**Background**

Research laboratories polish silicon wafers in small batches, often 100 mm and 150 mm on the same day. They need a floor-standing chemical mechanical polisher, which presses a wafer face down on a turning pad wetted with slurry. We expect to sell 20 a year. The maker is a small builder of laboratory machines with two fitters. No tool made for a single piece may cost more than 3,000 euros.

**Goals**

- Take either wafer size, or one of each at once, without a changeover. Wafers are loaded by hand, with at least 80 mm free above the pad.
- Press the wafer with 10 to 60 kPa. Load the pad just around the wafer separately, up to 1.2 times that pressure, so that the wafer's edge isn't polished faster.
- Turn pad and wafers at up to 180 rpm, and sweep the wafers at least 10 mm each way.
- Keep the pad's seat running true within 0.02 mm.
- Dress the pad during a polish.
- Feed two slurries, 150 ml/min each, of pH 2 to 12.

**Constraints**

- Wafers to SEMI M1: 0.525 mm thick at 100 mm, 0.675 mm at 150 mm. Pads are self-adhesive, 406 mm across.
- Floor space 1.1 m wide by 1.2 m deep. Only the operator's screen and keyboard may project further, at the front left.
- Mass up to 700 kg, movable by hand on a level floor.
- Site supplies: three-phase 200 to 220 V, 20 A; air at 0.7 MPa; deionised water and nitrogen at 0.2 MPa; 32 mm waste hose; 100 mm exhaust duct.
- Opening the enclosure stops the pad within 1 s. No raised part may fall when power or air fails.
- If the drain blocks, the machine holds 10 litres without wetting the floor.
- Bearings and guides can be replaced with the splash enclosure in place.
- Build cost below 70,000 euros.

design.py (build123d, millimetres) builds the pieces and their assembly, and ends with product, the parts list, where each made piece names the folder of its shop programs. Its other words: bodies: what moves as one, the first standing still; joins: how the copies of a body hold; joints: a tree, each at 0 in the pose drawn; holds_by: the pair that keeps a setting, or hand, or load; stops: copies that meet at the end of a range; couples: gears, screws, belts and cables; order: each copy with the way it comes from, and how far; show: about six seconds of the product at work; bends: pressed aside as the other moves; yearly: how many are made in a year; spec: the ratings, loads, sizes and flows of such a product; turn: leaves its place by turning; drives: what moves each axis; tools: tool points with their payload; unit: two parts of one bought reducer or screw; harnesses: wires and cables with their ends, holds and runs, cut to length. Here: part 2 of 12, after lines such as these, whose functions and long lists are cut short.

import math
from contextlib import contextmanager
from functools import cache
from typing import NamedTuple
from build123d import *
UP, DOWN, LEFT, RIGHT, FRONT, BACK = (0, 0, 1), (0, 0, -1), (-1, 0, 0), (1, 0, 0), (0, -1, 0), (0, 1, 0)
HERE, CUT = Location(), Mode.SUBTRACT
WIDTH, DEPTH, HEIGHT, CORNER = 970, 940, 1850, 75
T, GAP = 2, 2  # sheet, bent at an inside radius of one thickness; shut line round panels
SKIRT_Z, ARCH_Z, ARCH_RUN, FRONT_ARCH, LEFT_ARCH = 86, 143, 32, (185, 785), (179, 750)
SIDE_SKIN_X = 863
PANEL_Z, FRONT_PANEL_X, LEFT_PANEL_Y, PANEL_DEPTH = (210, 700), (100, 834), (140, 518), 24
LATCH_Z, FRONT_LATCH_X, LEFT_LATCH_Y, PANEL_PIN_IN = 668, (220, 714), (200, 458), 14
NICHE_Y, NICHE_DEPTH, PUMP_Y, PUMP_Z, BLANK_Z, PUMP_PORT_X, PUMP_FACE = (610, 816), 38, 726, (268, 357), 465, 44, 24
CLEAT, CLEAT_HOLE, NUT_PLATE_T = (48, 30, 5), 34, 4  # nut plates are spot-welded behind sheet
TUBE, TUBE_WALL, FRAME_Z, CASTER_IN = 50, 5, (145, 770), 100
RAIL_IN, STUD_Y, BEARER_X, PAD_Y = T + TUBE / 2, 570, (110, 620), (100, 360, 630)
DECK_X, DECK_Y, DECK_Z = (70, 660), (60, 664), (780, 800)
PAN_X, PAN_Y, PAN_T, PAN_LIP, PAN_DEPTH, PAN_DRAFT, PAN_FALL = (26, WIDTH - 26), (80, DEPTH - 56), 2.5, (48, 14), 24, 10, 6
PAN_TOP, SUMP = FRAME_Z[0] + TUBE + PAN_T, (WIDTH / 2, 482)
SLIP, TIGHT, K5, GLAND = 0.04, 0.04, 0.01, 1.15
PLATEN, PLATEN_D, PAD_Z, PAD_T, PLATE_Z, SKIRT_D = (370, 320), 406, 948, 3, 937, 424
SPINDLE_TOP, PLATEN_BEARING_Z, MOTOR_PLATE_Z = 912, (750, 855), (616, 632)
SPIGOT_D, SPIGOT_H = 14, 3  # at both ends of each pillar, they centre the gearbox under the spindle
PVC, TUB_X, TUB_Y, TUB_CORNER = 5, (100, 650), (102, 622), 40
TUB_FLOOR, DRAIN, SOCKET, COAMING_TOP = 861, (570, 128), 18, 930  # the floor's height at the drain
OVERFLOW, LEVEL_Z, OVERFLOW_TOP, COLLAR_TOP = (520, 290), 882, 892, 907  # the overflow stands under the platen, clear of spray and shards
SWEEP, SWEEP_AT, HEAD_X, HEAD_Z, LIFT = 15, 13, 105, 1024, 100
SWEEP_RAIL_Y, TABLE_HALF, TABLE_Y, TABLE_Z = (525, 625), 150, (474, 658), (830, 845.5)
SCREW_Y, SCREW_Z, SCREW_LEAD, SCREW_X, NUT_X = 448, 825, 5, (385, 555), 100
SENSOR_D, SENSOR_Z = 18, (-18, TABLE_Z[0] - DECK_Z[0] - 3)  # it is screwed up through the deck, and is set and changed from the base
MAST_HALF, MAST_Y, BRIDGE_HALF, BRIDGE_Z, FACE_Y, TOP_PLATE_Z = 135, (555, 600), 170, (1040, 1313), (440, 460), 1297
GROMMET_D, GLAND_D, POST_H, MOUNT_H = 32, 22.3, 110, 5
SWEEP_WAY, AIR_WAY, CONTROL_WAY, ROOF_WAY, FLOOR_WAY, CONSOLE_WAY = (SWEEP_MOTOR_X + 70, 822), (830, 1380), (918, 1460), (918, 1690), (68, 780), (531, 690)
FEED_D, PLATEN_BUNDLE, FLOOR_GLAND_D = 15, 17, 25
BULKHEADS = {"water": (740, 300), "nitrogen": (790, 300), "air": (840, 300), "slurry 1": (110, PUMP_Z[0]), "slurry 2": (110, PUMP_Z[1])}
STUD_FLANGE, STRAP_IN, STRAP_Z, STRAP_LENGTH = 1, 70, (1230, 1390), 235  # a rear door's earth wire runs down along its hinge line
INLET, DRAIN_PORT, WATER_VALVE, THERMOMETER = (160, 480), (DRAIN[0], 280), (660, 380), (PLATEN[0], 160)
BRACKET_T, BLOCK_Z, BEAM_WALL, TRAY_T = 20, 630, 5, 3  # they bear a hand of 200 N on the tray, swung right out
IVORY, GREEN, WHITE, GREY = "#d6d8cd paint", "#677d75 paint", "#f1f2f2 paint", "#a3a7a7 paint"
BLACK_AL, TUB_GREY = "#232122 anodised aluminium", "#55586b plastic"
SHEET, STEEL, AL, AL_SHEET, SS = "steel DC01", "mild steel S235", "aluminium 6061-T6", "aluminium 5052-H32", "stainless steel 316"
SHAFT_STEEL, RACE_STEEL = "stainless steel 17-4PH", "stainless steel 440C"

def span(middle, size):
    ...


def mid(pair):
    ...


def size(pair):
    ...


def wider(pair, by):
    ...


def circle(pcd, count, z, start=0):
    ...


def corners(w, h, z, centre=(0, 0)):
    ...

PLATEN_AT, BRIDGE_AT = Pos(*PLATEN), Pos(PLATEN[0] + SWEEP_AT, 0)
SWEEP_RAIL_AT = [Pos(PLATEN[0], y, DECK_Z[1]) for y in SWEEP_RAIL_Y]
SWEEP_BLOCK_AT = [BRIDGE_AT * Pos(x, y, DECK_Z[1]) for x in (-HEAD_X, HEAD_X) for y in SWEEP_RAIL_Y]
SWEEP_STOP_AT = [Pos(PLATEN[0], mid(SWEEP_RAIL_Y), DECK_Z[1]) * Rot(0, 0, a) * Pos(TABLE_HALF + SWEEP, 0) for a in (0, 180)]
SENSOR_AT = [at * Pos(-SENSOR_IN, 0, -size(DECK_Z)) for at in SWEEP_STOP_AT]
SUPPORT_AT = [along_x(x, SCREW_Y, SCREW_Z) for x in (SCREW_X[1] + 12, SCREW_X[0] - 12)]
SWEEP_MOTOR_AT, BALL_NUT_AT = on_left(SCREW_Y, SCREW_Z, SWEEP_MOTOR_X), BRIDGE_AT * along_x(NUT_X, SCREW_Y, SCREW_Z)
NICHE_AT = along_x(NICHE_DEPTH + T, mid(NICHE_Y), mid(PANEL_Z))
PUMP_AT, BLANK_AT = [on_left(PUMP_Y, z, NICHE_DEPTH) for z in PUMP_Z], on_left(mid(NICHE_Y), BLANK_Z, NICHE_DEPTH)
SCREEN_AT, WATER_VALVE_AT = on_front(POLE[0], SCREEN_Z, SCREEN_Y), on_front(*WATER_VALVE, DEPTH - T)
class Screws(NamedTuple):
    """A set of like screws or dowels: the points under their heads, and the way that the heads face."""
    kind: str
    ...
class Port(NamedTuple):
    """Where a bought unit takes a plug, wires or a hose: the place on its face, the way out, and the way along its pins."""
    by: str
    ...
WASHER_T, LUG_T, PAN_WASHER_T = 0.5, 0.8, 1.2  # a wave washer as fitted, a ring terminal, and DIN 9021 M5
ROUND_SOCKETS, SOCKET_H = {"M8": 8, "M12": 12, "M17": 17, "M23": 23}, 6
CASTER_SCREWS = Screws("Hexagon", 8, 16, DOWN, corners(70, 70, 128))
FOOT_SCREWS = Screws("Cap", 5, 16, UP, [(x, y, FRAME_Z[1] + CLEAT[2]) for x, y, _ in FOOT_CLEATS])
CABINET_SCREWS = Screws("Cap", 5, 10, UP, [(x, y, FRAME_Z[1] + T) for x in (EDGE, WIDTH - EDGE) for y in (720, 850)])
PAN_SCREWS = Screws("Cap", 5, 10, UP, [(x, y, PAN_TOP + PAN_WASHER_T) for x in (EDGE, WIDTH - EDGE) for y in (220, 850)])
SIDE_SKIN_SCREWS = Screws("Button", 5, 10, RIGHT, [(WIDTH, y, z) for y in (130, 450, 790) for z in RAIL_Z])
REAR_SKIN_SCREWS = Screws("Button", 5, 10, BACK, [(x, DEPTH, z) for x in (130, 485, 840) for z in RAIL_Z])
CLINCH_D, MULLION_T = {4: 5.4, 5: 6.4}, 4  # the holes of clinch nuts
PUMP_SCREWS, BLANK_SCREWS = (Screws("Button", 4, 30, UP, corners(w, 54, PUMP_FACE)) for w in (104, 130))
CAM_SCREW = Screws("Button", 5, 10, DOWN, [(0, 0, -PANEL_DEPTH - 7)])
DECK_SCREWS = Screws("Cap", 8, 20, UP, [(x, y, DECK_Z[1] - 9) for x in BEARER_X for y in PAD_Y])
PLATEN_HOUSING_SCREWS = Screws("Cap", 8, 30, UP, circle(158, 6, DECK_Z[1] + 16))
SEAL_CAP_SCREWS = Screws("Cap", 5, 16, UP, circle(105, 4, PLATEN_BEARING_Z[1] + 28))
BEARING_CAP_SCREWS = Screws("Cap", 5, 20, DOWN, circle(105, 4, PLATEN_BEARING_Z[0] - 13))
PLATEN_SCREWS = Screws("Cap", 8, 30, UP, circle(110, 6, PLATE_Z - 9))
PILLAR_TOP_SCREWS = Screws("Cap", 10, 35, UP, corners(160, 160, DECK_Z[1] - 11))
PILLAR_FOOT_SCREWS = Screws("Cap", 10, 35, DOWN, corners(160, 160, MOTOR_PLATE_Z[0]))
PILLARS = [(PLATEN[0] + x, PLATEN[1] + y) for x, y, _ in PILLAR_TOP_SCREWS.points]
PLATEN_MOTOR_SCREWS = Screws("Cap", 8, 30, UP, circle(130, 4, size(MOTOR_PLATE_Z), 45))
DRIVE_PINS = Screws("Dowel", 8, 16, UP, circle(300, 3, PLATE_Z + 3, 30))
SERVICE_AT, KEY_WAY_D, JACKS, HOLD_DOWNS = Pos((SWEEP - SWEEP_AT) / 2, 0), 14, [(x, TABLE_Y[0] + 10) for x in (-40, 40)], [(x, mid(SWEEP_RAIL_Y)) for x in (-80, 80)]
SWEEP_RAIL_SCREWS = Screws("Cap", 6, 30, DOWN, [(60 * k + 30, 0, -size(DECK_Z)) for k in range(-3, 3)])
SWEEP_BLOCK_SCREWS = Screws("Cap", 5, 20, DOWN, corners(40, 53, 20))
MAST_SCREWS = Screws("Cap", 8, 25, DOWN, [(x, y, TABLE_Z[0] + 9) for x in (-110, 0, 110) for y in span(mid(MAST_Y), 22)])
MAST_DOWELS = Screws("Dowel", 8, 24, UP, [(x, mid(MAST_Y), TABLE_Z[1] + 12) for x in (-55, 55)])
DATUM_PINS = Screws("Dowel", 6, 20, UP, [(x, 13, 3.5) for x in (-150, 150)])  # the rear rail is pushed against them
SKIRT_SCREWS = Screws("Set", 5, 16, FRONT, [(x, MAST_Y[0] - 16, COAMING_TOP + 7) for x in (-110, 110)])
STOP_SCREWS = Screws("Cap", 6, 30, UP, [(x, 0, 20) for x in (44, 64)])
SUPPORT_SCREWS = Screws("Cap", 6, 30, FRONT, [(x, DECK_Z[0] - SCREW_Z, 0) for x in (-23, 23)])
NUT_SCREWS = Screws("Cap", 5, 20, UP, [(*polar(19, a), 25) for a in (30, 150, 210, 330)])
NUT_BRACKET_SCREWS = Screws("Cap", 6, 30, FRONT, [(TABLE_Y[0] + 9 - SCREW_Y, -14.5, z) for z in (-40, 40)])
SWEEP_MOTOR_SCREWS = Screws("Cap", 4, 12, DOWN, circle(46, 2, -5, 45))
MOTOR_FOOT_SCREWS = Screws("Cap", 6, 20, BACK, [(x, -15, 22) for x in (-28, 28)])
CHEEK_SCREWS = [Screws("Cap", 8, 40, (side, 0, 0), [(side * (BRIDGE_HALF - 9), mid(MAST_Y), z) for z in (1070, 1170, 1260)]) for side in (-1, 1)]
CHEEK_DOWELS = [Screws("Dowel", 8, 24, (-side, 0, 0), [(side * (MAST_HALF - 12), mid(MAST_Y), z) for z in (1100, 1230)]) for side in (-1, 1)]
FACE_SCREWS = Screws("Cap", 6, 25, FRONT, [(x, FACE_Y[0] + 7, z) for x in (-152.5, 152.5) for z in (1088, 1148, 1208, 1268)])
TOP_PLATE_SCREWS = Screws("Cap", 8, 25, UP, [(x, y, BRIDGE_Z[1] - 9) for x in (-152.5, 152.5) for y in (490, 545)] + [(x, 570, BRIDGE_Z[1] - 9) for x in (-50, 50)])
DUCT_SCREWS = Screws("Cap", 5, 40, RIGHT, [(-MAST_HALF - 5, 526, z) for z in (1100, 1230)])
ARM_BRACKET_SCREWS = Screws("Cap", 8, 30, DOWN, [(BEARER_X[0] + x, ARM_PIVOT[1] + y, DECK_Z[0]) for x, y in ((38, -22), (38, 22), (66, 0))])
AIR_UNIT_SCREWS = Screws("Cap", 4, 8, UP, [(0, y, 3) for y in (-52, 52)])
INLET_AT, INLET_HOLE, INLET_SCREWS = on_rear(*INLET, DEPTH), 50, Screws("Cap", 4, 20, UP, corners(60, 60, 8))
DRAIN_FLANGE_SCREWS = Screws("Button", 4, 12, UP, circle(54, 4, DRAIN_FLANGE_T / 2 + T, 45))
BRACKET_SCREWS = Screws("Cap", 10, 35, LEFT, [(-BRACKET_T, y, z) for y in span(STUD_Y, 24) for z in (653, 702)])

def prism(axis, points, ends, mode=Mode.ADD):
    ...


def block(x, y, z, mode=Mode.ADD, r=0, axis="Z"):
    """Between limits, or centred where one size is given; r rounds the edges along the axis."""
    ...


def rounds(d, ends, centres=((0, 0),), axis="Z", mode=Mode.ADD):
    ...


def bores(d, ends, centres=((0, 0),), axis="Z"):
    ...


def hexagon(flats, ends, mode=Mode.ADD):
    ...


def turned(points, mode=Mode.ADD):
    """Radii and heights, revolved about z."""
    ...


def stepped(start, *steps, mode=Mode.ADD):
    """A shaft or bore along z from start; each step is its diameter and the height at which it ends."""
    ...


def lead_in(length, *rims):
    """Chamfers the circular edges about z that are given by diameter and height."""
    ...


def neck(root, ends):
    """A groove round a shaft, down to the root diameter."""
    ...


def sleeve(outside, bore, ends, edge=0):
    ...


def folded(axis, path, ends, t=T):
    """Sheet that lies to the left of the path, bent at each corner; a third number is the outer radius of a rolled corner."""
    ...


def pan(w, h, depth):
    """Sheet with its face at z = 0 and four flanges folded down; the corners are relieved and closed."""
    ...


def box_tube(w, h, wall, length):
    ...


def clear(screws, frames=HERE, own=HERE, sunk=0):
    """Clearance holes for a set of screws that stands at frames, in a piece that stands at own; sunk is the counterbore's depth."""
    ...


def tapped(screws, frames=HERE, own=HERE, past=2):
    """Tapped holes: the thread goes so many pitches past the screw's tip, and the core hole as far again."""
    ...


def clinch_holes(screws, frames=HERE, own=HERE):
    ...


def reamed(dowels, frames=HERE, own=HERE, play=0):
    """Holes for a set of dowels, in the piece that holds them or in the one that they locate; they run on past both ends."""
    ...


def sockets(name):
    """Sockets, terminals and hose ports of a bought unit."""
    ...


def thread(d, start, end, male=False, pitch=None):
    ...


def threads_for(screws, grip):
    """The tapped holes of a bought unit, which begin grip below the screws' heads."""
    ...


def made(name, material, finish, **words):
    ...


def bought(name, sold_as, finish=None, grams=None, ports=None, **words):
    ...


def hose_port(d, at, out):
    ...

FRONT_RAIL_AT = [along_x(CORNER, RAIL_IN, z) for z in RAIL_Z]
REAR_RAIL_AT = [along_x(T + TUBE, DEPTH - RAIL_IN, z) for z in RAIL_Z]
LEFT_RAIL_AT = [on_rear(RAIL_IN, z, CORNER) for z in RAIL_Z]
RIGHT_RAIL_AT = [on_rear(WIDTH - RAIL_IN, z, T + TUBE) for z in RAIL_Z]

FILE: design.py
STUD_AT, BLOCK_AT = (Pos(RAIL_IN, STUD_Y, z) for z in (FRAME_Z[0] + TUBE, BLOCK_Z))


@made("Frame post", STEEL, IVORY)
def make_frame_post():
    with BuildPart() as part:
        box_tube(TUBE, TUBE, TUBE_WALL, size(FRAME_Z))
    return part.part


@made("Front sill", STEEL, IVORY)
def make_front_sill():
    with BuildPart() as part:
        box_tube(TUBE, TUBE, TUBE_WALL, WIDTH - T - TUBE - CORNER)
    return part.part


@made("Front rail", STEEL, IVORY)
def make_front_rail():
    with BuildPart() as part:
        add(make_front_sill())
        tapped(FOOT_SCREWS, own=FRONT_RAIL_AT[1])
    return part.part


@made("Rear rail", STEEL, IVORY)
def make_rear_rail():
    with BuildPart() as part:
        box_tube(TUBE, TUBE, TUBE_WALL, WIDTH - 2 * (T + TUBE))
        tapped(REAR_SKIN_SCREWS, own=REAR_RAIL_AT[1])
    return part.part


@made("Left rail", STEEL, IVORY)
def make_left_rail():
    with BuildPart() as part:
        box_tube(TUBE, TUBE, TUBE_WALL, DEPTH - T - TUBE - CORNER)
        for screws in (FOOT_SCREWS, CABINET_SCREWS):
            tapped(screws, own=LEFT_RAIL_AT[1])
    return part.part


@made("Deck bearer", STEEL, IVORY)
def make_deck_bearer():
    with BuildPart() as part:
        box_tube(TUBE, TUBE, TUBE_WALL, DEPTH - 2 * (T + TUBE))
    return part.part


@made("Right rail", STEEL, IVORY)
def make_right_rail():
    with BuildPart() as part:
        add(make_deck_bearer())
        for screws in (FOOT_SCREWS, CABINET_SCREWS, SIDE_SKIN_SCREWS):
            tapped(screws, own=RIGHT_RAIL_AT[1])
    return part.part


@made("Console upright", STEEL, IVORY)
def make_console_upright():
    with BuildPart() as part:
        box_tube(TUBE, TUBE, TUBE_WALL, BLOCK_Z - FRAME_Z[0] - TUBE)
    return part.part


@made("Console block", STEEL, IVORY)
def make_console_block():
    with BuildPart() as part:
        block(TUBE, TUBE, (0, FRAME_Z[1] - TUBE - BLOCK_Z))
        tapped(BRACKET_SCREWS, own=BLOCK_AT)
    return part.part


@made("Caster plate", STEEL, IVORY)
def make_caster_plate():
    out, inner = T - CASTER_IN, 55
    with BuildPart() as part:
        prism("Z", [(out, out, CORNER - T), (inner, out), (inner, inner, 10), (out, inner)], (0, 10))
        bores(8, (0, 10), CASTER_SCREWS.points)
    return part.part


@made("Deck seat", STEEL, IVORY)
def make_deck_seat():
    with BuildPart() as part:
        block(30, 50, (0, DECK_Z[0] - FRAME_Z[1]), r=3)
        Hole(DECK_SCREWS.d / 2)
    return part.part


def pan_hollow(wall=0):
    """The room in the drip pan under a plate that lies on its rim; with a wall, the pan's underside. The floor falls to a sump."""
    rim, floor, out = PAN_TOP - wall, PAN_TOP - PAN_DEPTH - wall, wall * math.tan(math.radians(45 - PAN_DRAFT / 2))
    with BuildPart() as part:
        with BuildSketch(Plane((*SUMP, rim))):
            RectangleRounded(size(PAN_X) - 2 * (PAN_LIP[0] - out), size(PAN_Y) - 2 * (PAN_LIP[1] - out), 40 + out)
        extrude(amount=-PAN_DEPTH, taper=PAN_DRAFT)
        fillet(part.edges().group_by(Axis.Z)[0], 6 + wall)
        block(wider(PAN_X, 30), wider(PAN_Y, 30), (rim, PAN_TOP + 20))
        fillet(part.faces().filter_by_position(Axis.Z, rim - 0.1, rim + 0.1)[0].inner_wires()[0].edges(), 6 - wall)
        with Locations((*SUMP, floor)):
            Cone(30, 360, PAN_FALL, align=(Align.CENTER, Align.CENTER, Align.MAX))
    return part.part


@made("Drip pan", "PVC", TUB_GREY)
def make_drip_pan():  # formed without a seam; it holds 16 litres
    outside, inside = pan_hollow(PAN_T), pan_hollow()
    with BuildPart() as part:
        add(outside)
        add(inside, mode=CUT)
        block(PAN_X, PAN_Y, (FRAME_Z[0], PAN_TOP + 1), Mode.INTERSECT)
        block((0, T + TUBE + 6), span(STUD_Y, TUBE + 12), (PAN_TOP - PAN_T, PAN_TOP), CUT, r=5)
        clear(PAN_SCREWS)
    return part.part


APRON_T, APRON_Z, APRON_DROP = 1, PAN_TOP + 16, 11


def apron(width, reach):
    """Bonded to a wall under the liquids' fittings, it leads their drips over the frame into the pan"""
    with BuildPart() as part:
        folded("X", [(-APRON_DROP, reach), (0, 0), (14, 0)], span(0, width), APRON_T)
    return part.part


@made("Rear apron", "stainless steel 304", "stainless steel")
def make_rear_apron():
    return apron(790, 90)


@made("Pump apron", "stainless steel 304", "stainless steel")
def make_pump_apron():
    return apron(180, 50)


@bought("Pan washer", "large washer DIN 9021 M5, stainless", "stainless steel", 1.5, material="stainless steel 304")
def make_pan_washer():
    with BuildPart() as part:
        sleeve(15, 5.3, (-PAN_WASHER_T, 0))
    return part.part


@bought("Leak sensor", "optical leak sensor 24 V in a self-adhesive PVC holder", "white plastic", 25, material="PVC",
        ports={"lead": Port("lead", (0, 0, 18), UP)})
def make_leak_sensor():
    with BuildPart() as part:
        turned([(0, 0), (18, 0), (18, 3), (13, 3), (13, 12, 2), (3.5, 12), (3.5, 18), (0, 18)])
        block(36, 8, (0, 1), CUT)  # liquid creeps in under the lens
    return part.part


CASTER, WHEEL_OFF, FOOT_OFF = "levelling caster, 75 mm wheel, 500 kg", 45, -28
CASTER_SWIVEL = (60, 224, 224, 230)


@bought("Caster body", CASTER, "#dcdcd8 paint", 1300, material="aluminium A380")
def make_caster_body():
    with BuildPart() as part:
        with Locations((-20, 0, 66)):
            Cylinder(47, 68)
        fillet(part.edges().filter_by(GeomType.CIRCLE), 7)
        prism("Y", [(0, 100), (52, 100, 20), (70, 45, 15), (55, 20, 10), (30, 20, 10), (0, 45)], span(0, 66))
        bores(82, span(0, 37), [(WHEEL_OFF, 37.5)], "Y")
        rounds(12, span(0, 37), [(WHEEL_OFF, 37.5)], "Y")
        block((-70, -42), 100, (64, 80), CUT)  # window of the thumb wheel
        bores(16, (30, 60), [(FOOT_OFF, 0)])
    return part.part


@bought("Caster top", CASTER, "zinc steel", 600, material=STEEL)
def make_caster_top():
    with BuildPart() as part:
        rounds(76, (100, 128))
        block(95, 95, (128, 135), r=8)
        clear(CASTER_SCREWS)
    return part.part


@bought("Caster wheel", CASTER, "black plastic", 180, material="PA6")
def make_caster_wheel():
    with BuildPart() as part:
        turned([(6, -18), (37.5, -18, 4), (37.5, 18, 4), (6, 18)])
    return part.part


@bought("Caster foot", CASTER, "black rubber", 250, material="PA6")
def make_caster_foot():
    with BuildPart() as part:
        turned([(0, 10), (30, 10, 4), (33, 32), (8, 32), (8, 58), (0, 58)])
    return part.part


# Skins of the base

def arch(ends):
    return [(ends[0], SKIRT_Z), (ends[1], SKIRT_Z), (ends[1] - ARCH_RUN, ARCH_Z, 4), (ends[0] + ARCH_RUN, ARCH_Z, 4)]


@made("Base skin", SHEET, IVORY)
def make_base_skin():
    with BuildPart() as part:
        folded("Z", [(0, DEPTH), (0, 0, CORNER), (SIDE_SKIN_X, 0)], (SKIRT_Z, FRAME_Z[1] - GAP))
        prism("Y", arch(FRONT_ARCH), (0, T), CUT)
        prism("X", arch(LEFT_ARCH), (0, T), CUT)
        block(FRONT_PANEL_X, (0, T), PANEL_Z, CUT, 2, "Y")
        for opening in (LEFT_PANEL_Y, NICHE_Y):
            block((0, T), opening, PANEL_Z, CUT, 2, "X")
        bores(GLAND_D, (0, T), [CONSOLE_WAY], "X")
        clear(BRACKET_SCREWS)
    return part.part


@made("Side skin", SHEET, GREEN)
def make_side_skin():
    with BuildPart() as part:
        folded("Z", [(SIDE_SKIN_X + 0.5, 0), (WIDTH, 0), (WIDTH, DEPTH)], (SKIRT_Z, FRAME_Z[1] - GAP))
        prism("X", arch(LEFT_ARCH), (WIDTH - T, WIDTH), CUT)
        clear(SIDE_SKIN_SCREWS)
    return part.part


@made("Rear skin", SHEET, IVORY)
def make_rear_skin():
    y = (DEPTH - T, DEPTH)
    with BuildPart() as part:
        block((T + 1, WIDTH - T - 1), y, (SKIRT_Z, FRAME_Z[1] - GAP))
        prism("Y", arch(FRONT_ARCH), y, CUT)
        with BuildSketch(Plane.XZ.offset(-DEPTH)):
            with Locations((WIDTH / 2, 560)), GridLocations(130, 22, 4, 8):
                SlotOverall(100, 7)
        extrude(amount=T, mode=CUT)
        bores(14.5, y, BULKHEADS.values(), "Y")
        bores(INLET_HOLE, y, [INLET], "Y")
        clear(INLET_SCREWS, INLET_AT)
        clear(DRAIN_FLANGE_SCREWS, DRAIN_FLANGE_AT)
        clinch_holes(AIR_UNIT_SCREWS, WATER_VALVE_AT)
        bores(34, y, [DRAIN_PORT], "Y")
        clear(REAR_SKIN_SCREWS)
    return part.part


def service_panel(opening, latches):
    with BuildPart() as part:
        h = size(PANEL_Z) - 2 * GAP
        pan(size(opening) - 2 * GAP, h, PANEL_DEPTH)
        bores(22.3, (-T, 0), [(x, LATCH_Z - mid(PANEL_Z)) for x in span(0, size(latches))])
        bores(7, (-h / 2, T - h / 2), [(x, -PANEL_PIN_IN) for x in span(0, size(latches))], "Y")
    return part.part


@made("Front panel", SHEET, IVORY)
def make_front_panel():
    return service_panel(FRONT_PANEL_X, FRONT_LATCH_X)


@made("Left panel", SHEET, IVORY)
def make_left_panel():
    return service_panel(LEFT_PANEL_Y, LEFT_LATCH_Y)


@made("Panel peg", STEEL, IVORY)
def make_panel_peg():
    seat = PANEL_Z[0] + GAP - FRAME_Z[0] - TUBE
    with BuildPart() as part:
        turned([(0, 0), (6, 0), (6, seat), (3, seat), (3, seat + 2.5), (1.5, seat + 6), (0, seat + 6)])
    return part.part


@made("Panel keeper", STEEL, IVORY)
def make_panel_keeper():
    with BuildPart() as part:
        block(24, (0, 32), (-4, 0))
    return part.part


LATCH = "quarter-turn panel latch with key, 28 mm grip"


@bought("Latch body", LATCH, "chrome", 70, material="zinc", threads=[thread(22, (0, 0, 0), (0, 0, -18), True, 1.5)])
def make_latch_body():
    with BuildPart() as part:
        block(42, 56, (0, 4), r=4)
        chamfer(part.edges().group_by(Axis.Z)[-1], 1.5)
        block(28, 42, (2.5, 4), CUT, r=2)
        rounds(22, (-PANEL_DEPTH, 0))
        bores(14, (-PANEL_DEPTH, 4))
    return part.part


@bought("Latch plug", LATCH, "dark grey steel", 30, material="zinc", threads=threads_for(CAM_SCREW, 0.5))
def make_latch_plug():
    with BuildPart() as part:
        stepped(-PANEL_DEPTH - 4, (18, -PANEL_DEPTH - 0.1), (13.9, 2.6), (18, 5))
        block(8, 8, (-PANEL_DEPTH - 6.5, -PANEL_DEPTH - 4))
        block(2, 10, (-4, 5), CUT)
        tapped(CAM_SCREW, past=1)
    return part.part


@made("Latch cam", "stainless steel 304", "stainless steel")
def make_latch_cam():
    z = (-PANEL_DEPTH - 7, -PANEL_DEPTH - 4)
    with BuildPart() as part:
        block(18, (-10, 38), z, r=6)
        chamfer(part.edges().group_by(Axis.Z)[-1], 1)  # leads it onto its keeper
        block(8.1, 8.1, z, CUT)
    return part.part


RING_THREAD = [thread(22, (0, 0, 0), (0, 0, -5), pitch=1.5)]


@bought("Gland nut", "polyamide lock nut M22x1.5", "#c9cbc8 plastic", 2, material="PA6", threads=RING_THREAD)
@bought("Ring nut", "panel ring nut M22x1.5", "zinc steel", 10, material="zinc", threads=RING_THREAD)
def make_ring_nut():
    with BuildPart() as part:
        hexagon(27, (-5, 0))
        bores(22, (-5, 0))
    return part.part


def pump_openings(ends):
    for z in (*PUMP_Z, BLANK_Z):
        block(span(PUMP_Y - mid(NICHE_Y), 59), span(z - mid(PANEL_Z), 59), ends, CUT, r=2)
        bores(15, ends, [(PUMP_Y - mid(NICHE_Y) + x, z - mid(PANEL_Z)) for x in (-PUMP_PORT_X, PUMP_PORT_X)])


@made("Pump niche", SHEET, IVORY)
def make_pump_niche():
    with BuildPart() as part:
        pan(size(NICHE_Y) + 2 * T, size(PANEL_Z) + 2 * T, NICHE_DEPTH)
        pump_openings((-T, 0))
        clear(PUMP_SCREWS, PUMP_AT, NICHE_AT)
        clear(BLANK_SCREWS, BLANK_AT, NICHE_AT)
    return part.part


@made("Pump nut plate", STEEL, IVORY)
def make_pump_nut_plate():
    with BuildPart() as part:
        block(150, wider((PUMP_Z[0] - mid(PANEL_Z), BLANK_Z - mid(PANEL_Z)), 40), (0, NUT_PLATE_T), r=5)
        pump_openings((0, NUT_PLATE_T))
        tapped(PUMP_SCREWS, PUMP_AT, NICHE_AT)
        tapped(BLANK_SCREWS, BLANK_AT, NICHE_AT)
    return part.part


PUMP = "peristaltic pump with stepper motor, 24 V 20 W, 200 ml/min"
PUMP_TRACK, PUMP_TUBE_D, PUMP_TUBE_Z, PUMP_TUBE_BEND, PUMP_ROOM, PUMP_HOLDER_X = 43, 8, 16, 10, 78, 34
PUMP_TUBE_BORE, PUMP_ROLLER_Z = 4.8, span(PUMP_TUBE_Z, 11)  # pump tube of size 25, and rollers as long as it is wide when pinched
PUMP_WINDOW = 86, 50, (PUMP_FACE - 2, PUMP_FACE)


@bought("Pump case", PUMP, "#e6e6e2 plastic", 850,
        ports={"motor": Port("M12 4", (0, 0, -70), DOWN), "in": hose_port(8, (-PUMP_PORT_X, 0, 0), DOWN), "out": hose_port(4, (PUMP_PORT_X, 0, 0), DOWN)})
def make_pump_case():
    with BuildPart() as part:
        block(120, 70, (0, PUMP_FACE), r=5)
        chamfer(part.edges().group_by(Axis.Z)[-1], 2)
        block(57, 57, (-70, 0), r=5)
        stepped(-20, (8.1, 8), (PUMP_TRACK, PUMP_FACE), mode=CUT)
        block(PUMP_ROOM, (-18, 0), (8, PUMP_FACE), CUT)
        for x in (-PUMP_HOLDER_X, PUMP_HOLDER_X):
            block(span(x, 10), 28, (8, PUMP_FACE), CUT)
        block(*PUMP_WINDOW, CUT, 3)
        clear(PUMP_SCREWS)
        sockets("Pump case")
    return part.part


@bought("Pump rotor", PUMP, "black plastic", 60)
def make_pump_rotor():
    with BuildPart() as part:
        stepped(-20, (8, 8.5), (38, PUMP_ROLLER_Z[0]), (10, PUMP_ROLLER_Z[1]))
        rounds(12, PUMP_ROLLER_Z, circle(25, 3, 0))
    return part.part


@bought("Pump tube holder", PUMP, "black plastic", 8)
def make_pump_tube_holder():
    with BuildPart() as part:
        block(10, (-18, 14), (8, 21), r=3)
        bores(PUMP_TUBE_D, span(0, 10), [(-PUMP_TUBE_BEND, PUMP_TUBE_Z)], "X")
    return part.part


@bought("Pump tube", PUMP, "#e3dcc4 rubber", 4, material="silicone", tube=PUMP_TUBE_D)
def make_pump_tube():
    r, bend = (PUMP_TRACK - PUMP_TUBE_D) / 2, PUMP_TUBE_BEND
    with BuildPart() as part:
        with BuildLine() as path:
            Line((PUMP_ROOM / 2, -bend), (r + bend, -bend))
            RadiusArc((r + bend, -bend), (r, 0), bend)
            mirror(about=Plane.YZ)
            CenterArc((0, 0), r, 0, 180)
        with BuildSketch(Plane((PUMP_ROOM / 2, -bend, 0), z_dir=RIGHT)):
            Circle(PUMP_TUBE_D / 2)
            Circle(PUMP_TUBE_BORE / 2, mode=CUT)
        sweep(path=path.wire())
    return part.part


@bought("Pump cover", PUMP, "clear", 10, material="PC")
def make_pump_cover():
    with BuildPart() as part:
        block(*PUMP_WINDOW, r=3)
    return part.part


@made("Pump blank", "PVC", "#e6e8e6 plastic")
def make_pump_blank():
    with BuildPart() as part:
        block(150, 70, (0, PUMP_FACE), r=5)
        chamfer(part.edges().group_by(Axis.Z)[-1], 2)
        clear(BLANK_SCREWS)
    return part.part


@made("Rating plate", AL_SHEET, "aluminium")
def make_rating_plate():
    with BuildPart() as part:
        block(60, 42, (0, 1), r=2)
    return part.part


@bought("Bulkhead union", "push-in bulkhead union for 8 mm tube, M14x1, polypropylene", "white plastic", 9, material="PP", threads=[thread(14, (0, 0, 0), (0, 0, -22), True, 1)],
        ports={"in": hose_port(8, (0, 0, SOCKET_H - 26), DOWN)})
def make_bulkhead_union():
    with BuildPart() as part:
        rounds(14, (-26, 12))
        hexagon(19, (0, 5))
        bores(6, (-26, 12))
    return part.part


@bought("Bulkhead nut", "thin nut M14x1", "nickel", 6, threads=[thread(14, (0, 0, 0), (0, 0, -4), pitch=1)])
def make_bulkhead_nut():
    with BuildPart() as part:
        hexagon(19, (-4, 0))
        bores(14, (-4, 0))
    return part.part


GLAND_THREAD = [thread(22, (0, 0, 0), (0, 0, -8), True, 1.5)]


@bought("Bundle gland", "cable gland M22x1.5 with slit multi-hole insert", "#c9cbc8 plastic", 18, threads=GLAND_THREAD)
def make_bundle_gland():
    with BuildPart() as part:
        turned([(0, -8), (11, -8), (11, 28, 4), (0, 28)])
        for z in ((0, 5), (10, 22)):
            hexagon(27, z)
        stepped(-8, (17, 10), (11.8, 28), mode=CUT)
    return part.part


FLOOR_GLAND_THREAD = [thread(FLOOR_GLAND_D, (0, 0, 0), (0, 0, -8), True, 1.5)]


def floor_gland(grip):
    r = FLOOR_GLAND_D / 2
    with BuildPart() as part:
        turned([(0, -8), (r, -8), (r, 28, 3), (0, 28)])
        for z in ((0, 5), (10, 22)):
            hexagon(30, z)
        stepped(-8, (20, 10), (grip, 28), mode=CUT)
    return part.part


@bought("Feed gland", "cable gland M25x1.5", "#c9cbc8 plastic", 20, threads=FLOOR_GLAND_THREAD)
def make_feed_gland():
    return floor_gland(FEED_D)


@bought("Motor gland", "cable gland M25x1.5 with slit multi-hole insert", "#c9cbc8 plastic", 22, threads=FLOOR_GLAND_THREAD)
def make_motor_gland():
    return floor_gland(PLATEN_BUNDLE)


@bought("Floor gland nut", "polyamide lock nut M25x1.5", "#c9cbc8 plastic", 3, material="PA6", threads=[thread(FLOOR_GLAND_D, (0, 0, 0), (0, 0, -5), pitch=1.5)])
def make_floor_gland_nut():
    with BuildPart() as part:
        hexagon(32, (-5, 0))
        bores(FLOOR_GLAND_D, (-5, 0))
    return part.part


@bought("Mains inlet", "mains inlet for a panel, IEC 60309, 3P+E, 32 A, 200 to 250 V", "#2459a8 plastic", 190, material="PA6",
        ports={"terminals": Port("ferrule", (0, 0, -30), DOWN, RIGHT, 4, 9), "earth": Port("ferrule", (0, -16, -30), DOWN, RIGHT, 1, 9)})
def make_mains_inlet():
    earth, *lines = circle(25, 4, 0)
    with BuildPart() as part:
        block(75, 75, (0, 8), r=6)
        stepped(-30, (INLET_HOLE - 2, 0), (64, 66))
        bores(58.5, (20, 66))
        block(7, (-30.5, 0), (20, 66), CUT)  # keyway
        rounds(8, (20, 65), [earth])
        rounds(6, (20, 65), lines)
        clear(INLET_SCREWS)
    return part.part


INLET_BOX_END, INLET_GLANDS = -90, {"feed": (0, 30, FEED_D), "earth": (-34, 15, 3.7)}  # each gland's place, nut and cable


@bought("Inlet box", "sealed back box IP65 for the mains inlet, with gasket and two cable glands", "#c9cbc8 plastic", 180, material="PC V0", threads=threads_for(INLET_SCREWS, 8 + T))
def make_inlet_box():  # keeps liquids and fingers from the terminals, which are live with the isolator off
    end = INLET_BOX_END
    with BuildPart() as part:
        block(76, (-48, 38), (end, -T), r=6)
        for w, h in ((50, (-45, 35)), (70, 50)):
            block(w, h, (end + 3, -T), CUT, 3)
        for y, flats, d in INLET_GLANDS.values():
            prism("Z", [(u, v + y) for u, v, _ in circle(2 * flats / math.sqrt(3), 6, 0)], (end - 20, end))
            bores(d, (end - 20, end + 3), [(0, y)])
        tapped(INLET_SCREWS, past=1)
    return part.part


def grommet(hole):
    with BuildPart() as part:
        a, b, c = hole / 2 - 3, hole / 2, hole / 2 + 2
        turned([(a, 1.5, 1.4), (c, 1.5), (c, 0), (b, 0), (b, -T), (c, -T), (c, -T - 1), (a, -T - 1, 1.4)])
    return part.part


@bought("Grommet", "open grommet for a 32 mm hole in 2 mm sheet", "black rubber", 3, material="rubber EPDM")
def make_grommet():
    return grommet(GROMMET_D)


@bought("Small grommet", "open grommet for a 22 mm hole in 2 mm sheet", "#c9cbc8 rubber", 2, material="rubber EPDM")
def make_small_grommet():
    return grommet(GLAND_D)


@bought("Tie mount", "self-adhesive cable tie mount 20 x 20", "white plastic", 1, material="PA6")
def make_tie_mount():
    with BuildPart() as part:
        block(20, 20, (0, 1.5), r=2)
        block(10, 7, (1.5, MOUNT_H))
        block(5.5, 7, (1.5, MOUNT_H - 1.5), CUT)
    return part.part


def standoff(d, flats, length, stud, screw=None):
    with BuildPart() as part:
        hexagon(flats, (0, length))
        rounds(d, (-stud, 0))
        if screw:
            tapped(screw, past=1)
    return part.part


@bought("Tie post", "hexagon standoff M6 x 110, male", "zinc steel", 75, material=STEEL, threads=[thread(6, (0, 0, 0), (0, 0, -8), True)])
def make_tie_post():
    return standoff(6, 10, POST_H, 8)


WELD_STUD, STUD_THREAD = "copper-plated weld stud M5 x 12 with flange, ISO 13918", [thread(5, (0, 0, 0), (0, 0, 12), True)]


@bought("Door earth stud", WELD_STUD, "copper", 2.5, material=STEEL, threads=STUD_THREAD)
@bought("Frame earth stud", WELD_STUD, "copper", 2.5, material=STEEL, threads=STUD_THREAD)
def make_frame_earth_stud():
    with BuildPart() as part:
        stepped(-STUD_FLANGE, (12, 0), (5, 12))
    return part.part


@bought("Cabinet earth stud", "STUD M5x12", "zinc steel")
def make_cabinet_earth_stud():  # self-clinching
    with BuildPart() as part:
        rounds(5, (0, 12))
        lead_in(0.6, (5, 12))
    return part.part


@bought("Clinch nut", "self-clinching nut M5, press-in insert for sheet of 1.4 or more", "zinc steel", 1, material=STEEL, threads=[thread(5, (0, 0, 1.4), (0, 0, -2))])
@bought("Small clinch nut", "self-clinching nut M4, press-in insert for sheet of 1.4 or more", "zinc steel", 0.7, material=STEEL, threads=[thread(4, (0, 0, 1.4), (0, 0, -2))])
def make_clinch_nut(d):
    with BuildPart() as part:
        stepped(-2, ({4: 7.9, 5: 8.7}[d], 0), (CLINCH_D[d] + TIGHT, 1.4))
        Hole(d / 2)
    return part.part


@bought("Water valve", "block of two solenoid valves for deionised water, inlet and rinse, PVDF, 24 V 4 W, shut without current", "white plastic", 340, material="PVDF",
        ports={"in": hose_port(8, (0, -10, 62), UP), "gun": hose_port(8, (8, 24, 50), BACK), "rinse": hose_port(4, (-10, 24, 26), BACK),
               "coil": Port("M8 3", (-52, 0, 34), LEFT), "inlet coil": Port("M8 3", (-52, -30, 34), LEFT)})
def make_water_valve():  # gun and rinse valve lie behind the inlet valve
    with BuildPart() as part:
        air_unit_foot()
        block(44, (-45, 24), (3, 62), r=4)
        for y in (0, -30):
            block((-52, -18), span(y, 26), (20, 48), r=3, axis="X")
        sockets("Water valve")
    return part.part


# Deck and platen

@made("Deck", STEEL, "nickel")
def make_deck():
    with BuildPart() as part:
        block(DECK_X, DECK_Y, DECK_Z, r=10)
        bores(120, DECK_Z, [PLATEN])
        bores(44, DECK_Z, [DRAIN, OVERFLOW])
        bores(12, DECK_Z, [(x, mid(DECK_Y)) for x in span(mid(DECK_X), 400)])  # M12, for eye bolts
        bores(SPIGOT_D, (DECK_Z[0], DECK_Z[0] + SPIGOT_H + 0.5), PILLARS)
        bores(SENSOR_D, DECK_Z, [tuple(at.position) for at in SENSOR_AT])
        reamed(DATUM_PINS, SWEEP_RAIL_AT[1])
        clear(DECK_SCREWS, sunk=9)
        clear(PILLAR_TOP_SCREWS, PLATEN_AT, sunk=11)
        tapped(PLATEN_HOUSING_SCREWS, PLATEN_AT, past=6)
        for screws, frames in ((STOP_SCREWS, SWEEP_STOP_AT), (MOTOR_FOOT_SCREWS, SWEEP_MOTOR_AT)):
            tapped(screws, frames, past=1.5)
        for screws, frames in ((SWEEP_RAIL_SCREWS, SWEEP_RAIL_AT), (SUPPORT_SCREWS, SUPPORT_AT), (ARM_BRACKET_SCREWS, HERE)):
            clear(screws, frames)
        bores(KEY_WAY_D, DECK_Z, [tuple((SERVICE_AT * at).position) for at in SWEEP_BLOCK_SCREWS.places(SWEEP_BLOCK_AT) + NUT_BRACKET_SCREWS.places(BALL_NUT_AT)])
        for d, spots in ((10, JACKS), (11, HOLD_DOWNS)):  # M10, and clear for M8
            bores(d, DECK_Z, [tuple((SERVICE_AT * BRIDGE_AT * Pos(*at)).position) for at in spots])
    return part.part


CARTRIDGE_Z, SPACER_Z = (PLATEN_BEARING_Z[0] - 3, PLATEN_BEARING_Z[1] + 23), (PLATEN_BEARING_Z[0] + 20, PLATEN_BEARING_Z[1])


@made("Platen housing", "steel C45", "nickel")
def make_platen_housing():  # one bore, 90 H7, takes both bearings 7210
    foot, top = CARTRIDGE_Z
    with BuildPart() as part:
        stepped(foot, (118, DECK_Z[0]), (120 - SLIP, DECK_Z[1]), (180, DECK_Z[1] + 16), (120, top))
        bores(90, CARTRIDGE_Z)
        lead_in(1, (118, foot), (90, foot), (90, top), (120, top), (180, DECK_Z[1]), (180, DECK_Z[1] + 16))
        lead_in(0.5, (120, DECK_Z[0]))
        clear(PLATEN_HOUSING_SCREWS)
        tapped(SEAL_CAP_SCREWS)
        tapped(BEARING_CAP_SCREWS)
    return part.part


@made("Outer spacer", "steel C45", "steel")
def make_outer_spacer():  # as long as the inner one, so that the matched bearings, back to back, keep their preload
    with BuildPart() as part:
        sleeve(89.8, 80, SPACER_Z, 0.5)
    return part.part


@made("Inner spacer", "steel C45", "steel")
def make_inner_spacer():
    with BuildPart() as part:
        sleeve(60, 50.2, SPACER_Z, 0.5)
    return part.part


@made("Bearing cap", "steel C45", "nickel")
def make_bearing_cap():
    face, ring = CARTRIDGE_Z[0], PLATEN_BEARING_Z[0]
    with BuildPart() as part:
        stepped(face - 10, (118, face), (89.9, ring))
        bores(82, (face - 10, ring))
        lead_in(0.5, (118, face - 10), (82, face - 10), (89.9, ring), (82, ring))
        clear(BEARING_CAP_SCREWS)
    return part.part


@made("Seal cap", SS, "stainless steel")
def make_seal_cap():
    face, ring = CARTRIDGE_Z[1], PLATEN_BEARING_Z[1] + 20
    with BuildPart() as part:
        stepped(ring, (90 - SLIP, face), (120, ring + 14))
        stepped(ring, (82, ring + 2), (72, ring + 6), (80, ring + 14), mode=CUT)
        lead_in(0.8, (90, ring), (120, ring + 14), (80, ring + 14))
        clear(SEAL_CAP_SCREWS, sunk=6)
    return part.part


def lip_seal(shaft, outside, width):
    with BuildPart() as part:
        a, b = shaft / 2, outside / 2
        turned([(b, 0), (b, width), (a + 1, width), (a, 2), (a + 2, 1), (a + 2.5, width - 2), (b - 1.5, width - 2), (b - 1.5, 0)])
    return part.part


@bought("Platen lip seal", "radial shaft seal 60x80x8 FKM", "black rubber", 25, material="rubber FKM")
def make_platen_lip_seal():
    return lip_seal(60, 80, 8)


PLATEN_THREAD_Z, PLATEN_KEY_Z = (735, PLATEN_BEARING_Z[0] - 2), (694, 730)


@made("Platen spindle", SHAFT_STEEL, "stainless steel", threads=[thread(50, *[(0, 0, z) for z in PLATEN_THREAD_Z], True, 1.5)])
def make_platen_spindle():
    (low, high), flange = PLATEN_BEARING_Z, SPINDLE_TOP - 15
    with BuildPart() as part:
        stepped(690, (32, PLATEN_THREAD_Z[0]), (50, low), (50 + K5, high + 20), (60, flange), (140, SPINDLE_TOP), (40 - SLIP, SPINDLE_TOP + 5))
        neck(47.6, (PLATEN_THREAD_Z[1], low + 1))  # thread relief
        neck(49.2, (high + 17, high + 20))  # grinding reliefs
        neck(59.2, (flange - 4, flange))
        turned([(25.5, low + 22), (24.5, low + 26), (24.5, high - 6), (25.5, high - 2)], CUT)  # the upper bearing slides over this
        lead_in(1, (32, 690), (50, PLATEN_THREAD_Z[0]), (60, high + 20), (140, flange), (140, SPINDLE_TOP), (40, SPINDLE_TOP + 5))
        block(10 - TIGHT, (11, 17), PLATEN_KEY_Z, CUT, 4.9, "Y")  # DIN 6885, P9
        tapped(PLATEN_SCREWS)
    return part.part


@bought("Platen key", "parallel key DIN 6885 A 10x8x36", "steel", 21, material="steel C45")
def make_platen_key():
    with BuildPart() as part:
        block(10, (11, 19), PLATEN_KEY_Z, r=4.9, axis="Y")
    return part.part


def locknut(d, outside, face, height):
    with BuildPart() as part:
        turned([(d / 2, 0), (face / 2, 0), (outside / 2, 2.5), (outside / 2, height), (d / 2, height)])
        with PolarLocations(outside / 2, 4):
            Box(4, 5, 2 * height, mode=CUT)
    return part.part


@bought("Platen locknut", "bearing locknut KMK 10, M50x1.5, with locking insert", "steel", 170, threads=[thread(50, (0, 0, 0), (0, 0, 14), pitch=1.5)])
def make_platen_locknut():
    return locknut(50, 68, 61, 14)


@bought("Platen coupling", "jaw coupling 80 x 96 with steel clamp hubs, keyed bores 32, 325 Nm", "steel", 2700)
def make_platen_coupling():
    with BuildPart() as part:
        stepped(0, (80, 38), (74, 58), (80, 96))
        bores(32, (0, 96))
        block(10, (0, 19.3), (0, 96), CUT)
    return part.part


@made("Motor pillar", STEEL, "zinc steel")
def make_motor_pillar():
    foot, top = MOTOR_PLATE_Z[1], DECK_Z[0]
    with BuildPart() as part:
        stepped(foot - SPIGOT_H, (SPIGOT_D - SLIP, foot), (30, top), (SPIGOT_D - SLIP, top + SPIGOT_H))
        lead_in(0.5, (SPIGOT_D, foot - SPIGOT_H), (30, foot), (30, top), (SPIGOT_D, top + SPIGOT_H))
        for screws in (PILLAR_TOP_SCREWS, PILLAR_FOOT_SCREWS):
            tapped(screws, own=Pos(screws.points[0][:2]))
    return part.part


@made("Motor plate", STEEL, "zinc steel")
def make_motor_plate():
    with BuildPart() as part:
        block(200, 200, MOTOR_PLATE_Z, r=15)
        bores(110, MOTOR_PLATE_Z)
        bores(SPIGOT_D, (MOTOR_PLATE_Z[1] - SPIGOT_H - 0.5, MOTOR_PLATE_Z[1]), PILLAR_FOOT_SCREWS.points)
        clear(PILLAR_FOOT_SCREWS)
        clear(PLATEN_MOTOR_SCREWS, Pos(0, 0, MOTOR_PLATE_Z[0]))
    return part.part


PLATEN_MOTOR = "servo motor 200 V 3500 W 2000 rpm, frame 176, with planetary gearbox 10:1 for 230 Nm, frame 115"

@bought("Platen motor case", PLATEN_MOTOR, "black paint", 23000, threads=threads_for(PLATEN_MOTOR_SCREWS, 16),
        ports={"motor": Port("M23", (0, 108, -250), BACK), "encoder": Port("M17", (0, 70, -308), BACK)})
def make_platen_motor_case():
    with BuildPart() as part:
        block(115, 115, (-22, 0), r=10)
        stepped(-110, (114, -22), (109.95, 8))
        block(176, 176, (-290, -110), r=45)
        rounds(100, (-325, -290))
        block(32, (0, 108), span(-250, 32), r=3, axis="Y")
        block(24, (0, 70), span(-308, 24), r=3, axis="Y")
        bores(40.1, (-30, 8))
        tapped(PLATEN_MOTOR_SCREWS, past=1)
        sockets("Platen motor case")
    return part.part


@bought("Platen motor shaft", PLATEN_MOTOR, "steel", 750)
def make_platen_motor_shaft():
    with BuildPart() as part:
        stepped(-30, (40, 12), (32, 62))
        block(10, (11, 19), (22, 58), r=4.9, axis="Y")
    return part.part


PLATEN_PILOT = 40, (SPINDLE_TOP, SPINDLE_TOP + 6)


@made("Platen", AL, "#1b1c20 plastic")
def make_platen():
    r, hem = SKIRT_D / 2, 895
    with BuildPart() as part:
        turned([(0, SPINDLE_TOP), (r - 8, SPINDLE_TOP, 3), (r - 8, hem), (r, hem), (r, PLATE_Z - 5), (PLATEN_D / 2, PLATE_Z), (0, PLATE_Z)])
        bores(*PLATEN_PILOT)
        reamed(DRIVE_PINS)
        clear(PLATEN_SCREWS, sunk=9)
    return part.part


@made("Platen plate", SS, "#e4e6e2 steel")
def make_platen_plate():
    with BuildPart() as part:
        rounds(PLATEN_D, (PLATE_Z, PAD_Z - PAD_T))
        chamfer(part.edges().filter_by(GeomType.CIRCLE), 0.5)
        reamed(DRIVE_PINS, play=0.2)
    return part.part


@bought("Polishing pad", "self-adhesive grooved polyurethane CMP pad, 406 x 3", "#e3e4dc plastic", 300, material="rubber PU")
def make_polishing_pad():
    with BuildPart() as part:
        grooves = [p for r in range(190, 10, -15) for p in ((r + 0.5, PAD_T), (r + 0.5, PAD_T - 0.6), (r, PAD_T - 0.6), (r, PAD_T))]
        turned([(0, 0), (PLATEN_D / 2, 0), (PLATEN_D / 2, PAD_T), *grooves, (0, PAD_T)])
    return part.part


# Oscillation slide

def rail_section(w, h, play=0):
    half = [(w / 2 + play, 0), (w / 2 + play, 0.4 * h), (0.36 * w + play, 0.52 * h), (0.36 * w + play, 0.64 * h), (w / 2 + play, 0.76 * h), (w / 2 + play, h + play)]
    return half + [(-y, z) for y, z in reversed(half)]


def guide_block(rail, w, h, length):
    block(length - 20, w, (4.5, h))
    block(length, w - 1, (4.5, h - 1))  # end caps with wipers
    prism("X", rail_section(*rail, 0.04), span(0, length), CUT)


SWEEP_GUIDE, LIFT_GUIDE = "stainless linear guide size 20, rail 340 tapped from below, with two sealed, self-lubricating flange blocks", "stainless linear guide size 15, rail 270 with two sealed blocks"


@bought("Sweep rail", SWEEP_GUIDE, "stainless steel", 750, material=RACE_STEEL, threads=threads_for(SWEEP_RAIL_SCREWS, size(DECK_Z)))
def make_sweep_rail():
    with BuildPart() as part:
        prism("X", rail_section(20, 17.5), span(0, 340))
        tapped(SWEEP_RAIL_SCREWS, past=1)
    return part.part


@bought("Sweep block", SWEEP_GUIDE, "stainless steel", 400, material=RACE_STEEL)
def make_sweep_block():
    with BuildPart() as part:
        block(52, 63, (20, 30))
        guide_block((20, 17.5), 43, 30, 77)
        rounds(6, (77 / 2, 77 / 2 + 8), [(0, 23)], "X")  # grease nipple
        clear(SWEEP_BLOCK_SCREWS)
    return part.part


@made("Sweep table", STEEL, "nickel")
def make_sweep_table():
    with BuildPart() as part:
        block(2 * TABLE_HALF, TABLE_Y, TABLE_Z, r=4)
        tapped(SWEEP_BLOCK_SCREWS, SWEEP_BLOCK_AT, BRIDGE_AT)
        tapped(Screws("Cap", 8, 9, DOWN, [(*at, TABLE_Z[0]) for at in HOLD_DOWNS]), past=1.5)
        clear(MAST_SCREWS, sunk=9)
        bores(MAST_DOWELS.d, TABLE_Z, MAST_DOWELS.points)
        tapped(NUT_BRACKET_SCREWS, BALL_NUT_AT, BRIDGE_AT, past=6)
    return part.part


@made("Sweep stop", AL, "aluminium")
def make_sweep_stop():
    with BuildPart() as part:
        prism("Y", [(10, 0), (74, 0), (74, 20), (34, 20), (34, 48), (10, 48)], span(0, 30))  # the blocks pass on both sides
        bores(6, (10, 34), [(0, mid(TABLE_Z) - DECK_Z[1])], "X")
        clear(STOP_SCREWS)
    return part.part


@bought("Buffer", "urethane stop 16 x 10 with M6 stud", "black plastic", 8, threads=[thread(6, (0, 0, 10), (0, 0, 22), True)])
def make_buffer():
    with BuildPart() as part:
        stepped(0, (16, 10), (6, 22))
    return part.part


@bought("Limit sensor", "shielded inductive proximity sensor M18x1, 24 V, 5 mm", "nickel", 60,
        threads=[thread(SENSOR_D, *[(0, 0, z) for z in SENSOR_Z], True)], ports={"lead": Port("lead", (0, 0, SENSOR_Z[0]), DOWN)})
def make_limit_sensor():
    with BuildPart() as part:
        rounds(SENSOR_D, SENSOR_Z)
        chamfer(part.edges().filter_by(GeomType.CIRCLE), 0.6)
    return part.part


@bought("Sensor nut", "thin nut M18x1", "nickel", 8, threads=[thread(SENSOR_D, (0, 0, 0), (0, 0, -4))])
def make_sensor_nut():
    with BuildPart() as part:
        hexagon(24, (-4, 0))
        bores(SENSOR_D, (-4, 0))
    return part.part


BALL_SCREW = "stainless ball screw 16x5 with flanged self-lubricating nut, wipers and two sealed bearing supports"


@bought("Ball screw", BALL_SCREW, "stainless steel", 330, material=RACE_STEEL)
def make_ball_screw():
    with BuildPart() as part:
        stepped(-56, (10, -34), (18, -24), (12, 0), (16, size(SCREW_X)), (12, size(SCREW_X) + 22))
    return part.part


@bought("Ball nut", BALL_SCREW, "stainless steel", 190, material=RACE_STEEL)
def make_ball_nut():
    with BuildPart() as part:
        stepped(-17, (27.95, 15), (48, 25))
        block(50, 40, (-17, 25), Mode.INTERSECT)
        bores(16.1, (-17, 25))
        clear(NUT_SCREWS)
    return part.part


@bought("Screw support", BALL_SCREW, "stainless steel", 380, material="stainless steel 304", threads=threads_for(SUPPORT_SCREWS, size(DECK_Z)))
def make_screw_support():
    with BuildPart() as part:
        block(60, (DECK_Z[1] - SCREW_Z, 2), 24)
        block(34, (2, 18), 24)
        bores(12.04, span(0, 24))
        tapped(SUPPORT_SCREWS, past=1)
    return part.part


@made("Nut bracket", AL, "aluminium")
def make_nut_bracket():
    step = TABLE_Y[0] - 1 - SCREW_Y
    reach = step + 19
    with BuildPart() as part:
        prism("Y", [(-27, -15), (step, -15), (step, -49), (reach, -49), (reach, 49), (step, 49), (step, 15), (-27, 15)], span(0, 42))
        block((step, reach), (TABLE_Z[0] - SCREW_Z, 21), 98, CUT)  # its foot lies under the table
        bores(28, span(0, 30))
        tapped(NUT_SCREWS)
        clear(NUT_BRACKET_SCREWS, sunk=6.5)
    return part.part


@made("Sweep motor bracket", AL, "aluminium")
def make_sweep_motor_bracket():
    foot = DECK_Z[1] - SCREW_Z
    with BuildPart() as part:
        prism("X", [(foot, 0), (23, 0), (23, 10), (foot + 10, 10), (foot + 10, 32), (foot, 32)], span(0, 72))
        block(42, (foot, 0), (10, 32), CUT)
        bores(30, (0, 10))
        tapped(SWEEP_MOTOR_SCREWS, past=5)
        clear(MOTOR_FOOT_SCREWS)
    return part.part


SWEEP_MOTOR = "servo motor 200 V 100 W 3000 rpm, frame 40"


@bought("Sweep motor case", SWEEP_MOTOR, "black paint", 510, ports={"leads": Port("lead", (-32, 0, -70), LEFT)})
def make_sweep_motor_case():
    with BuildPart() as part:
        block(40, 40, (-92, 0), r=3)
        block((-32, -20), 20, (-85, -50))
        for x, y, _ in corners(40, 40, 0):
            block(span(x, 16), span(y, 16), (-92, -5), CUT, 4)
        rounds(29.95, (0, 2.5))
        bores(8.1, (-20, 2.5))
        clear(SWEEP_MOTOR_SCREWS)
    return part.part


@bought("Sweep motor shaft", SWEEP_MOTOR, "steel", 18)
def make_sweep_motor_shaft():
    with BuildPart() as part:
        rounds(8, (-20, 26))
    return part.part


@bought("Sweep coupling", "disc coupling 26 x 34 with clamp hubs, bores 8 and 10", "aluminium", 40)
def make_sweep_coupling():
    with BuildPart() as part:
        stepped(13, (26, 26), (22, 34), (26, 47))
        stepped(13, (8, 30), (10, 47), mode=CUT)
    return part.part


# Bridge

@made("Mast", AL, BLACK_AL)
def make_mast():
    with BuildPart() as part:
        block(2 * MAST_HALF, MAST_Y, (TABLE_Z[1], TOP_PLATE_Z))
        chamfer(part.edges().filter_by(Axis.Z), 3)
        for screws in (MAST_SCREWS, *CHEEK_SCREWS, TOP_PLATE_SCREWS):
            tapped(screws)
        for dowels in (MAST_DOWELS, *CHEEK_DOWELS):
            reamed(dowels, play=SLIP)
    return part.part


@made("Mast skirt", "PVC", "#2c2e3a plastic")
def make_mast_skirt():  # travels over the tub's coaming and drips outside it
    eaves = 2 * (MAST_HALF + 2 * SWEEP + 13)
    with BuildPart() as part:
        block(eaves + 2 * PVC, wider(MAST_Y, 12 + PVC), (COAMING_TOP - 8, COAMING_TOP + 12), r=15)
        block(eaves, wider(MAST_Y, 12), (COAMING_TOP - 8, COAMING_TOP + 2), CUT, 10)
        block(2 * MAST_HALF + 0.4, (MAST_Y[0] - 0.4, MAST_Y[1]), (COAMING_TOP, COAMING_TOP + 12), CUT, 3.2)
        bores(SKIRT_SCREWS.d, (MAST_Y[0] - 12 - PVC, MAST_Y[0]), [(x, z) for x, _, z in SKIRT_SCREWS.points], "Y")
    return part.part


@bought("Mast seal", "fillet of polyurethane sealant", "#2c2e3a rubber", 15, material="rubber PU")
def make_mast_seal():  # what runs down the mast is led over it onto the skirt
    bead, z = 5, (COAMING_TOP + 12, COAMING_TOP + 16)
    with BuildPart() as part:
        block(2 * (MAST_HALF + bead), wider(MAST_Y, bead), z, r=bead + 3)
        chamfer(part.edges().group_by(Axis.Z)[-1], 3)
        add(make_mast(), mode=CUT)
    return part.part


def cheek(side):
    with BuildPart() as part:
        block(span(side * (MAST_HALF + BRIDGE_HALF) / 2, BRIDGE_HALF - MAST_HALF), (FACE_Y[1], MAST_Y[1]), (BRIDGE_Z[0], TOP_PLATE_Z))
        clear(CHEEK_SCREWS[side > 0], sunk=9)
        reamed(CHEEK_DOWELS[side > 0])
        tapped(FACE_SCREWS)
        tapped(TOP_PLATE_SCREWS)
        if side < 0:
            clear(DUCT_SCREWS, sunk=5)
    return part.part


@made("Left cheek", AL, BLACK_AL)
def make_left_cheek():
    return cheek(-1)


@made("Right cheek", AL, BLACK_AL)
def make_right_cheek():
    return cheek(1)
